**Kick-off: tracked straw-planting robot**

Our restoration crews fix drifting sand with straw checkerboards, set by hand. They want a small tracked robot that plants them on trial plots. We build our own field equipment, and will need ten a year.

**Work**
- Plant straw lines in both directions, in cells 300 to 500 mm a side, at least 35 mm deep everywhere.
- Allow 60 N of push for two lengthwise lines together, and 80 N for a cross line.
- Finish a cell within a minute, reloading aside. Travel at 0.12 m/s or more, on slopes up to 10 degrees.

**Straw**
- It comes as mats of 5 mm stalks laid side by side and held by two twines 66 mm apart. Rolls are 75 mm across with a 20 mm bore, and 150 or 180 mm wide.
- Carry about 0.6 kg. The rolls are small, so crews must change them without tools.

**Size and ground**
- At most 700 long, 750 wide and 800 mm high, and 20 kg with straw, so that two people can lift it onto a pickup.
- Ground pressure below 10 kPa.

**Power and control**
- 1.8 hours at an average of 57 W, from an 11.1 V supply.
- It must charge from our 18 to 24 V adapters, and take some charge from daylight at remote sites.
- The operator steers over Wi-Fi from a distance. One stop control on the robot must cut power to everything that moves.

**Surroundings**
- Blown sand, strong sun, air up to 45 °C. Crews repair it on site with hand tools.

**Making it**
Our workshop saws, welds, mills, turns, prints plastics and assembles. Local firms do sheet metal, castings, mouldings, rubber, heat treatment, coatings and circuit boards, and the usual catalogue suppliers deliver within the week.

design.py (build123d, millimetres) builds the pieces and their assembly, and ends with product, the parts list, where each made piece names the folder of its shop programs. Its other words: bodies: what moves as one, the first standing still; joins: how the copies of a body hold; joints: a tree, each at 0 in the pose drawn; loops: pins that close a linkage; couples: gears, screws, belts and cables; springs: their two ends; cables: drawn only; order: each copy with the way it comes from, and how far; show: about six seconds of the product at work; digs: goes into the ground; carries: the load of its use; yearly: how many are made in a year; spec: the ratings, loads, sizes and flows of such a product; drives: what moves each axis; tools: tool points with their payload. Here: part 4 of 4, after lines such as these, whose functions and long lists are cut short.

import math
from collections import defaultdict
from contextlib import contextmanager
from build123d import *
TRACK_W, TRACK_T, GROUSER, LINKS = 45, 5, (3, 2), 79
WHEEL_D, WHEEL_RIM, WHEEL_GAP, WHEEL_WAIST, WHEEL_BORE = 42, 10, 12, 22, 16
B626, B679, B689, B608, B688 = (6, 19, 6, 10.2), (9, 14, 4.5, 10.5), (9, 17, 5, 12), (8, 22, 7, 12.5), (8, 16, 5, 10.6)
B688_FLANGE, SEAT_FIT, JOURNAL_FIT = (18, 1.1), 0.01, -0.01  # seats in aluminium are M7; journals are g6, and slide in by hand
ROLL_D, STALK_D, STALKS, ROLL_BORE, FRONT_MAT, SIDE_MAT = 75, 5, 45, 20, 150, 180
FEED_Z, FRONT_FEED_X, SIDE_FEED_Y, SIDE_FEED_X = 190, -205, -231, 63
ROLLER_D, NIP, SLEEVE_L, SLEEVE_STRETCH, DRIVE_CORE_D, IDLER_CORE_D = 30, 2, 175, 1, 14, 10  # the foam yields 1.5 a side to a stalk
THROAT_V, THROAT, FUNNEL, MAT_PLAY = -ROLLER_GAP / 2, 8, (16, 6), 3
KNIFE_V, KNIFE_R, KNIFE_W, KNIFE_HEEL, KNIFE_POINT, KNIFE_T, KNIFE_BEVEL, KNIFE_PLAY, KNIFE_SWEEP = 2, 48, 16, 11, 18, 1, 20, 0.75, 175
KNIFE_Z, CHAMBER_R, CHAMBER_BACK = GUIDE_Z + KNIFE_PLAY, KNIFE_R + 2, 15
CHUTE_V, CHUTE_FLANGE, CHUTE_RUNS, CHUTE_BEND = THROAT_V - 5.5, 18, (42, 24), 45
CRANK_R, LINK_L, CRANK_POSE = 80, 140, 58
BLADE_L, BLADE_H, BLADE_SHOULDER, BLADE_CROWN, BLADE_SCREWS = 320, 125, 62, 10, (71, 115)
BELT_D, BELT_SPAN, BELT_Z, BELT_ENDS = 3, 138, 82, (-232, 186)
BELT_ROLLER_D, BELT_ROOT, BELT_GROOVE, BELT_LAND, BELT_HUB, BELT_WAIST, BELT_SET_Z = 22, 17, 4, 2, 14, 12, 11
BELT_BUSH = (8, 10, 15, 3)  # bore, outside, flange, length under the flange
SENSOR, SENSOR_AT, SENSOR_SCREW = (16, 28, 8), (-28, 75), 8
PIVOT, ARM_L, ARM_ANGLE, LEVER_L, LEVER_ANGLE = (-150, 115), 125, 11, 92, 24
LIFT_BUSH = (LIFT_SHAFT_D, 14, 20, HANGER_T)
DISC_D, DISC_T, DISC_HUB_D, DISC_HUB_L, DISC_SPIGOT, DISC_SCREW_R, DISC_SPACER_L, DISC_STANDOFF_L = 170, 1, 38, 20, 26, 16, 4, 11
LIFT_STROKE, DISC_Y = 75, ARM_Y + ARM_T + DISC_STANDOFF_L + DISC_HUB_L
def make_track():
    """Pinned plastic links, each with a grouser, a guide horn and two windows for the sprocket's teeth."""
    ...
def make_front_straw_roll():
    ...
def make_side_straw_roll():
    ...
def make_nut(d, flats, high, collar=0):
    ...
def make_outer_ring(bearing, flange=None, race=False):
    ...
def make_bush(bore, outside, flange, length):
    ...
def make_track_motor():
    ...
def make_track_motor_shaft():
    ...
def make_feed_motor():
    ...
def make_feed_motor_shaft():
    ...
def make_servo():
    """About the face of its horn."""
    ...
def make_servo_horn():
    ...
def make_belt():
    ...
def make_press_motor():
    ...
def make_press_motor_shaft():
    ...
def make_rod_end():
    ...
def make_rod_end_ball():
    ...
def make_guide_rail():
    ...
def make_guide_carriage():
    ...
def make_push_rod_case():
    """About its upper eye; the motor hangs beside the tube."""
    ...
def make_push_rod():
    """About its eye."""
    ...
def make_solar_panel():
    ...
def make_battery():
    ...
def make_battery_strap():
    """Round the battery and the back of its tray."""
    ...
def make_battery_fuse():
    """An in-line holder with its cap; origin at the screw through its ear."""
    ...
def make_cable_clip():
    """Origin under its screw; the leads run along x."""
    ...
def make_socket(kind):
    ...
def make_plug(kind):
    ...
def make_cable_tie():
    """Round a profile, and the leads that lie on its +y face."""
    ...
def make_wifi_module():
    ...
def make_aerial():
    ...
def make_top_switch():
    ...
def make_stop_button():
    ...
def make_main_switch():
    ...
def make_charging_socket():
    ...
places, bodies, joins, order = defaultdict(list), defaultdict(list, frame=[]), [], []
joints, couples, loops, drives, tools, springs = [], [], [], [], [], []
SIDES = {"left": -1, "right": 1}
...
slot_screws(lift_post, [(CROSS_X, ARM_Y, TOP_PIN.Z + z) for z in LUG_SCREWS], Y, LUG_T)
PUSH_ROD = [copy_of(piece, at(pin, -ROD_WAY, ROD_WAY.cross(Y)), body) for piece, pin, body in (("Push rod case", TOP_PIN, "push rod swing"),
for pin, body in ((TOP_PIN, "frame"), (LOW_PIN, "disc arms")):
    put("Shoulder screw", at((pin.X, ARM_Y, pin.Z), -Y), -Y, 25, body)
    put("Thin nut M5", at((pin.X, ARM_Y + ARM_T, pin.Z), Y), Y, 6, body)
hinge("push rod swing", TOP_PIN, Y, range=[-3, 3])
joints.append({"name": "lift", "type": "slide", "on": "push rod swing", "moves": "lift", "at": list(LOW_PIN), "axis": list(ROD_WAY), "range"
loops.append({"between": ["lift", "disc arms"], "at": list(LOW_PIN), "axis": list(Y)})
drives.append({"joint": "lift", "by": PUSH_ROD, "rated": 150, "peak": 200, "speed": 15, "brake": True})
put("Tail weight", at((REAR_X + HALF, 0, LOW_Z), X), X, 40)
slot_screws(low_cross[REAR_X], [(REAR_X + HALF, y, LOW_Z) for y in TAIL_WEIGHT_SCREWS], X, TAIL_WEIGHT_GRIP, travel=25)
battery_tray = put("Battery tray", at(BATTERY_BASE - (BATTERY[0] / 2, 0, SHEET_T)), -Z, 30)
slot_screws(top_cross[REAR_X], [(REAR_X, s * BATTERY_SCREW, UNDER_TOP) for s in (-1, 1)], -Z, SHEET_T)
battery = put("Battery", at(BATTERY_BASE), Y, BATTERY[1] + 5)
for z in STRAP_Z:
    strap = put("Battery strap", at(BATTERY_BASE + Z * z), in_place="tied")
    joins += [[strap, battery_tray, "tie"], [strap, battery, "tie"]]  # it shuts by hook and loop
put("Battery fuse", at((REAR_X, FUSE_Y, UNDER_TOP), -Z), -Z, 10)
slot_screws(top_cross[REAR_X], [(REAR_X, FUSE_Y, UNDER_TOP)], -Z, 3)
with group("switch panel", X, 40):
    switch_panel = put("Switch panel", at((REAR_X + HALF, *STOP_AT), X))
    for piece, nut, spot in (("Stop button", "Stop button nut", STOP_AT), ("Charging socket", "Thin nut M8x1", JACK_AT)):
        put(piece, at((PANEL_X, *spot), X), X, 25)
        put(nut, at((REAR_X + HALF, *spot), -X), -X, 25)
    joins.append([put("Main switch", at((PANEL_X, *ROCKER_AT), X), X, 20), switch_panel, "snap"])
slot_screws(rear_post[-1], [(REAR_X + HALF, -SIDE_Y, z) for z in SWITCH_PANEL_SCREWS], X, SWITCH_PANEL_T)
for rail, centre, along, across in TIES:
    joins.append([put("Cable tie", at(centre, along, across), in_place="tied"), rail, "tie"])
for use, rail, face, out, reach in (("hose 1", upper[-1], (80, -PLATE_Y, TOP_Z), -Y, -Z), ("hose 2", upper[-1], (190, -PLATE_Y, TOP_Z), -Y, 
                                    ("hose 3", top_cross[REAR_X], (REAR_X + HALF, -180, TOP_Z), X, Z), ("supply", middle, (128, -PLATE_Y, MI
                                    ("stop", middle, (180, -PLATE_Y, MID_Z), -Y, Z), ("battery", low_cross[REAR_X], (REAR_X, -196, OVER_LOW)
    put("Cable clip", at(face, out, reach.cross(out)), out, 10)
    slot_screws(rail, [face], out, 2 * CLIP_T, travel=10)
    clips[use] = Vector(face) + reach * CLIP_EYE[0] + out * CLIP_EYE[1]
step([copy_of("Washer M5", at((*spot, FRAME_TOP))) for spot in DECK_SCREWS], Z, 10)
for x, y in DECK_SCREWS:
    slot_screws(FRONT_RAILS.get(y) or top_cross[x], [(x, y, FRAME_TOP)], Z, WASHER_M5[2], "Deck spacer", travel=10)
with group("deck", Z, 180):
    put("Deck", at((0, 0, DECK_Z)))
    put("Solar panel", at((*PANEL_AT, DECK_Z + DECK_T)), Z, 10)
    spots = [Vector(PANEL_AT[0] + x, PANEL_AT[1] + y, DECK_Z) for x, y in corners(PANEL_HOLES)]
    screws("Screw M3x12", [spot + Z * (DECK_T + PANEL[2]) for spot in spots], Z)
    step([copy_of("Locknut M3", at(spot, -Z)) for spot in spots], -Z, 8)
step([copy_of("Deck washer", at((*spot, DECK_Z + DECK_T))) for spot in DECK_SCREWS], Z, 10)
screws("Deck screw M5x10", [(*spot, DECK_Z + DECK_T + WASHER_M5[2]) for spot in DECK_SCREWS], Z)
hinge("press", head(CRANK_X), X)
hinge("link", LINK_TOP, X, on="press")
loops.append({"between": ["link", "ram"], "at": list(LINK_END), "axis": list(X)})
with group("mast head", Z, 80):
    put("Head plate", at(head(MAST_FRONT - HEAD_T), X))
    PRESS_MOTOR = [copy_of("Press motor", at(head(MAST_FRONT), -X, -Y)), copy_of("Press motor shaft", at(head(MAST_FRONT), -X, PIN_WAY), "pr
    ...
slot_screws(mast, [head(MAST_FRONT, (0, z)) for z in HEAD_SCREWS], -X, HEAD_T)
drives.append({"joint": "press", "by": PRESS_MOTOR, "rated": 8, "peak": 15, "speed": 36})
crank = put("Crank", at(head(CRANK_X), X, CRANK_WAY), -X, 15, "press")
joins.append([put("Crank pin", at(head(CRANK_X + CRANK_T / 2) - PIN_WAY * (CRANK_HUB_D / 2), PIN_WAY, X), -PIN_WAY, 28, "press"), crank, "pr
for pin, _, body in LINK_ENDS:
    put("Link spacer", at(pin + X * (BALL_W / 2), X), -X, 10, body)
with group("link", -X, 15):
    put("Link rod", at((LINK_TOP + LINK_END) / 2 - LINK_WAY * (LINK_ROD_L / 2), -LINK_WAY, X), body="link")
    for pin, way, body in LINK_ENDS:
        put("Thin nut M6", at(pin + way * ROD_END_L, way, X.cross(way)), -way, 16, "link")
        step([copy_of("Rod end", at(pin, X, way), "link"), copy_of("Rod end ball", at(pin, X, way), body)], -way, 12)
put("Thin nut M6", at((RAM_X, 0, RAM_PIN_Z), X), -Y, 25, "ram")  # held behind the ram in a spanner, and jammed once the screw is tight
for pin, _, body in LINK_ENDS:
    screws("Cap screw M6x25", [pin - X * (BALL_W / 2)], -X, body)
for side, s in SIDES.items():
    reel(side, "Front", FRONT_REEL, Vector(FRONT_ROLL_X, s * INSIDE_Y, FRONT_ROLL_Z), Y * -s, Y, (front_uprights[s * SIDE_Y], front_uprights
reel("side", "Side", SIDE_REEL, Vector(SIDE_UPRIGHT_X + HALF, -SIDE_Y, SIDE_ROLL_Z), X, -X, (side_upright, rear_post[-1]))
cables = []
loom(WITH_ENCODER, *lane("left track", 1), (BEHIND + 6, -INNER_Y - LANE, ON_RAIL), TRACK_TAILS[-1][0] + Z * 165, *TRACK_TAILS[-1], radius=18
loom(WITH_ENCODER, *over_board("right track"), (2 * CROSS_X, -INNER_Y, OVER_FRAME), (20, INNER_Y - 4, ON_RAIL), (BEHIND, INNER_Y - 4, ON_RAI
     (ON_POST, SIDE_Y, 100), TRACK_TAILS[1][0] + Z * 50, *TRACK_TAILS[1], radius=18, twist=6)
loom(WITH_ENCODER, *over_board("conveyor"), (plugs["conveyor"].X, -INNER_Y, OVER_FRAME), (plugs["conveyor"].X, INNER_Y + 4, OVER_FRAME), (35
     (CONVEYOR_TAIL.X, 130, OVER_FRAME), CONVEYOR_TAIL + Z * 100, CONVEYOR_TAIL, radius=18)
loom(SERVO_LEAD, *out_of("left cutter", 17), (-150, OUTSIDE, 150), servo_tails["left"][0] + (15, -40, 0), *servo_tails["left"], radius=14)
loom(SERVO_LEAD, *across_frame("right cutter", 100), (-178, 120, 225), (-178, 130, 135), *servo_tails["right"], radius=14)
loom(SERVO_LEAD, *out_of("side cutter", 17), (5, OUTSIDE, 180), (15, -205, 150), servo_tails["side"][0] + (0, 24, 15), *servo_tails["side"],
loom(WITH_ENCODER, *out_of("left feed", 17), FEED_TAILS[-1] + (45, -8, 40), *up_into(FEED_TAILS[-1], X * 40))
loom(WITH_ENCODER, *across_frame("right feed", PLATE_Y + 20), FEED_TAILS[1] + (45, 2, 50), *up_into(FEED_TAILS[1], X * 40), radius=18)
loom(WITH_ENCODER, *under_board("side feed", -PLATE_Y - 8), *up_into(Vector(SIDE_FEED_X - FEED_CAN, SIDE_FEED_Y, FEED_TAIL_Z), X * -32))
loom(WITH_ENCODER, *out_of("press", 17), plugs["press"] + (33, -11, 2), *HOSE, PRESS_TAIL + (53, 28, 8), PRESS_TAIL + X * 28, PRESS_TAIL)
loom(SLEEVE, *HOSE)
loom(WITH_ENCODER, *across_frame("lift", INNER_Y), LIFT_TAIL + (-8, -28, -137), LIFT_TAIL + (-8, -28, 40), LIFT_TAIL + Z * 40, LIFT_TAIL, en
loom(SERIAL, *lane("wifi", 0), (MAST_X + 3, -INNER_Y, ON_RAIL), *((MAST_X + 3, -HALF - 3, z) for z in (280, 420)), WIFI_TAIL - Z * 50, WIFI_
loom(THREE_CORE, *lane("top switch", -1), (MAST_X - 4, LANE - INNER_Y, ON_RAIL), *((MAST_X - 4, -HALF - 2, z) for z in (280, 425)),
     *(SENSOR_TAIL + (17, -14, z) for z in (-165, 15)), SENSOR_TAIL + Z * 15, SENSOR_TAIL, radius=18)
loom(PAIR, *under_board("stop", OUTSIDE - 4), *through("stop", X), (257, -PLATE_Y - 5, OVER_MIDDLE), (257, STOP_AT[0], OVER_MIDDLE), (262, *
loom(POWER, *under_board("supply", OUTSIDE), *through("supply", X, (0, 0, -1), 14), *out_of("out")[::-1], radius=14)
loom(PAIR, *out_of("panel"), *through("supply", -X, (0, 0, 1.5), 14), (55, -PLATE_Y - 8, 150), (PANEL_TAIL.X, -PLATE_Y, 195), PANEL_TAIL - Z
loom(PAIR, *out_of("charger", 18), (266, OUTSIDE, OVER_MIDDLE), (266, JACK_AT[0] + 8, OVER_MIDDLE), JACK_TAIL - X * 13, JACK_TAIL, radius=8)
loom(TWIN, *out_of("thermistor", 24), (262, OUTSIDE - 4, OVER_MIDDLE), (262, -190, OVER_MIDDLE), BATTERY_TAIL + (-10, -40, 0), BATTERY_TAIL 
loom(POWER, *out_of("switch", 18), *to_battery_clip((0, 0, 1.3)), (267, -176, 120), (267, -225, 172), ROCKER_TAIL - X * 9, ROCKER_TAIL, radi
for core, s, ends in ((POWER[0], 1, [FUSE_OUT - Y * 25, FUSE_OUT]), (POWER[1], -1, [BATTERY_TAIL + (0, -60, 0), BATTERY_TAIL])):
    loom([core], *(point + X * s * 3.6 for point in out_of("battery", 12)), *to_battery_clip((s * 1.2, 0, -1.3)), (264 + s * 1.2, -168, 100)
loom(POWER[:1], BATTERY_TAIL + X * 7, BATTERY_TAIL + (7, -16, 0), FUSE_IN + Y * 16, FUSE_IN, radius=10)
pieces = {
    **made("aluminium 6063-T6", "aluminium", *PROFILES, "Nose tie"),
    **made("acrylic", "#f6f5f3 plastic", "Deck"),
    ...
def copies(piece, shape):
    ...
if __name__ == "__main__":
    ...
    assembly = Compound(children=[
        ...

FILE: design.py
        *copies("Roller bearing outer ring", make_outer_ring(B688, B688_FLANGE, race=True)),  # Roller bearing outer ring
        *copies("Lift bush", make_bush(*LIFT_BUSH)),  # Lift bush
        *copies("Belt bush", make_bush(*BELT_BUSH)),  # Belt bush
        *copies("Belt", make_belt()),  # Belt
        *copies("Track", make_track()),  # Track
        *copies("Track motor", make_track_motor()),  # Track motor
        *copies("Track motor shaft", make_track_motor_shaft()),  # Track motor shaft
        *copies("Feed motor", make_feed_motor()),  # Feed motor
        *copies("Feed motor shaft", make_feed_motor_shaft()),  # Feed motor shaft
        *copies("Servo", make_servo()),  # Servo
        *copies("Servo horn", make_servo_horn()),  # Servo horn
        *copies("Press motor", make_press_motor()),  # Press motor
        *copies("Press motor shaft", make_press_motor_shaft()),  # Press motor shaft
        *copies("Push rod case", make_push_rod_case()),  # Push rod case
        *copies("Push rod", make_push_rod()),  # Push rod
        *copies("Guide rail", make_guide_rail()),  # Guide rail
        *copies("Guide carriage", make_guide_carriage()),  # Guide carriage
        *copies("Rod end", make_rod_end()),  # Rod end
        *copies("Rod end ball", make_rod_end_ball()),  # Rod end ball
        *copies("Front straw roll", make_front_straw_roll()),  # Front straw roll
        *copies("Side straw roll", make_side_straw_roll()),  # Side straw roll
        *copies("Solar panel", make_solar_panel()),  # Solar panel
        *copies("Battery", make_battery()),  # Battery
        *copies("Battery strap", make_battery_strap()),  # Battery strap
        *copies("Battery fuse", make_battery_fuse()),  # Battery fuse
        *copies("Cable clip", make_cable_clip()),  # Cable clip
        *copies("Cable tie", make_cable_tie()),  # Cable tie
        *copies("Socket XH2", make_socket("XH2")),  # Socket XH2
        *copies("Plug XH2", make_plug("XH2")),  # Plug XH2
        *copies("Socket XH3", make_socket("XH3")),  # Socket XH3
        *copies("Plug XH3", make_plug("XH3")),  # Plug XH3
        *copies("Socket XH4", make_socket("XH4")),  # Socket XH4
        *copies("Plug XH4", make_plug("XH4")),  # Plug XH4
        *copies("Socket XH5", make_socket("XH5")),  # Socket XH5
        *copies("Plug XH5", make_plug("XH5")),  # Plug XH5
        *copies("Socket XH6", make_socket("XH6")),  # Socket XH6
        *copies("Plug XH6", make_plug("XH6")),  # Plug XH6
        *copies("Socket XT30", make_socket("XT30")),  # Socket XT30
        *copies("Plug XT30", make_plug("XT30")),  # Plug XT30
        *copies("Socket XT60", make_socket("XT60")),  # Socket XT60
        *copies("Plug XT60", make_plug("XT60")),  # Plug XT60
        *copies("Wifi module", make_wifi_module()),  # Wifi module
        *copies("Aerial", make_aerial()),  # Aerial
        *copies("Top switch", make_top_switch()),  # Top switch
        *copies("Stop button", make_stop_button()),  # Stop button
        *copies("Stop button nut", make_nut(16, 19, 4)),  # Stop button nut
        *copies("Main switch", make_main_switch()),  # Main switch
        *copies("Charging socket", make_charging_socket()),  # Charging socket
    ])


def turn(d, way):
    return round(360 * way / (math.pi * d))


TO_TOP = round(CRANK_POSE - 180 + math.degrees(math.atan2(-SENSOR_AT[0], SENSOR_AT[1])))  # the crank parks over the top switch
PRESS_FORCE, CELL, STRIP = 80, 450, BLADE_L
CHUTE_DROP = FEED_Z + KNIFE_Z - BELT_Z - BELT_ROOT / 2 - BELT_D - STALK_D / 2
CHUTE_WAY = CHUTE_DROP + (BELT_ENDS[0] - SIDE_FEED_Y - THROAT_V) * math.tan(math.radians(CHUTE_BEND / 2))
BELT_RUN = CHUTE_WAY + STRIP / 2 - BELT_ENDS[0]  # the belts start with the feed, and run until the strip's first stalk has come from the knife to the blade's far end
LAYING = {"sprocket": WHEEL_D + TRACK_T, "feed": ROLLER_D, "pinch roller": ROLLER_D, "roll": ROLL_D, "disc": DISC_D}
product = {
    "name": "Tracked straw-planting robot",
    "yearly": 10,
    "pieces": pieces,
    "bodies": bodies,
    "joins": joins,
    "joints": joints,
    "loops": loops,
    "couples": couples,
    "springs": springs,
    "drives": drives,
    # Rails:
    #   11.1 V, 10 A: battery, 15 A fuse in its lead, then fuse on the solar board and main switch on the switch panel; the supply pair takes it to the control board.
    #   Charge, 12.4 V and 1 A, from the CN3722 on the solar board, which the panel and the charging socket feed through a diode each.
    #     It stops at a tenth of that current, and while the pack's thermistor (twin lead) says that it is too cold or too hot.
    #   Motor rail, 11.1 V, 10 A: behind the stop relay, whose coil the stop button opens (stop pair).
    #   5 V, 1 A, from a step-down converter before the relay: Wi-Fi module. 3.3 V, 0.3 A, from it: STM32, encoders and the lift's potentiometer.
    # Each motor has a DRV8871 bridge, a red and a black lead, and a four-core lead from its encoder to two inputs:
    #   left track and right track are limited to 2.9 A; press, conveyor, left feed, right feed and side feed to 2 A;
    #   lift to 1.4 A, with three cores from its potentiometer to an analogue input, by which the discs' depth is set.
    # Left cutter, right cutter and side cutter are servos, 2.5 A at stall, run one at a time: each has a red and a black lead from the motor rail, and a thin one from a timer.
    # The top switch has a three-core lead to an input with a diode and a pull-up; the Wi-Fi module two twin leads, for 5 V and the serial port.
    "cables": cables,
    "order": order,
    "digs": [*discs, blade],
    "tools": tools,
    "carries": [{"on": [blade], "newtons": PRESS_FORCE, "way": [0, 0, 1]}],
    # The controller drives only while the top switch sees the crank, and presses only with the discs up, so that the whole weight bears on the blade.
    # Crank, rollers and tracks have no guards: the robot is worked from a distance, and loaded with its stop button pressed.
    # A mat's first stalk is then pushed down into the open nip, where the foam holds it; the rollers thread the rest when the robot starts.
    "show": [
        {"move": {"press": TO_TOP}, "seconds": 0.6},
        {"move": {"lift": LIFT_STROKE}, "seconds": 0.5},
        {"move": {f"{side} {axis}": turn(d, CELL) for side in SIDES for axis, d in LAYING.items()}, "seconds": 1.5, "steady": True},
        {"move": {"left cutter": KNIFE_SWEEP}, "seconds": 0.2},
        {"move": {"right cutter": KNIFE_SWEEP}, "seconds": 0.2},
        {"move": {"lift": 0, "left cutter": 0, "right cutter": 0}, "seconds": 0.5},
        {"move": {**{f"side {axis}": turn(LAYING[axis], STRIP) for axis in ("feed", "pinch roller", "roll")}, "conveyor": turn(BELT_ROOT + BELT_D, STRIP)}, "seconds": 0.8},
        {"move": {"side cutter": KNIFE_SWEEP}, "seconds": 0.2},
        {"move": {"side cutter": 0, "conveyor": turn(BELT_ROOT + BELT_D, BELT_RUN)}, "seconds": 0.4},
        {"move": {"press": TO_TOP + 360}, "seconds": 1.6, "steady": True},
    ],
    "spec": {"grams": 17000, "size": [625, 669, 715], "volts": 11.1, "watts": 57, "run_hours": 1.8,
             "work": [{"drive": "press", "by": "motor", "out": "ram", "travel": 2 * CRANK_R, "newtons": PRESS_FORCE, "rated": 8000},
                      {"drive": "lift", "by": "motor", "out": "disc arms", "travel": 2 * LEVER_ANGLE, "newtons": 7500, "rated": 150}]},
}
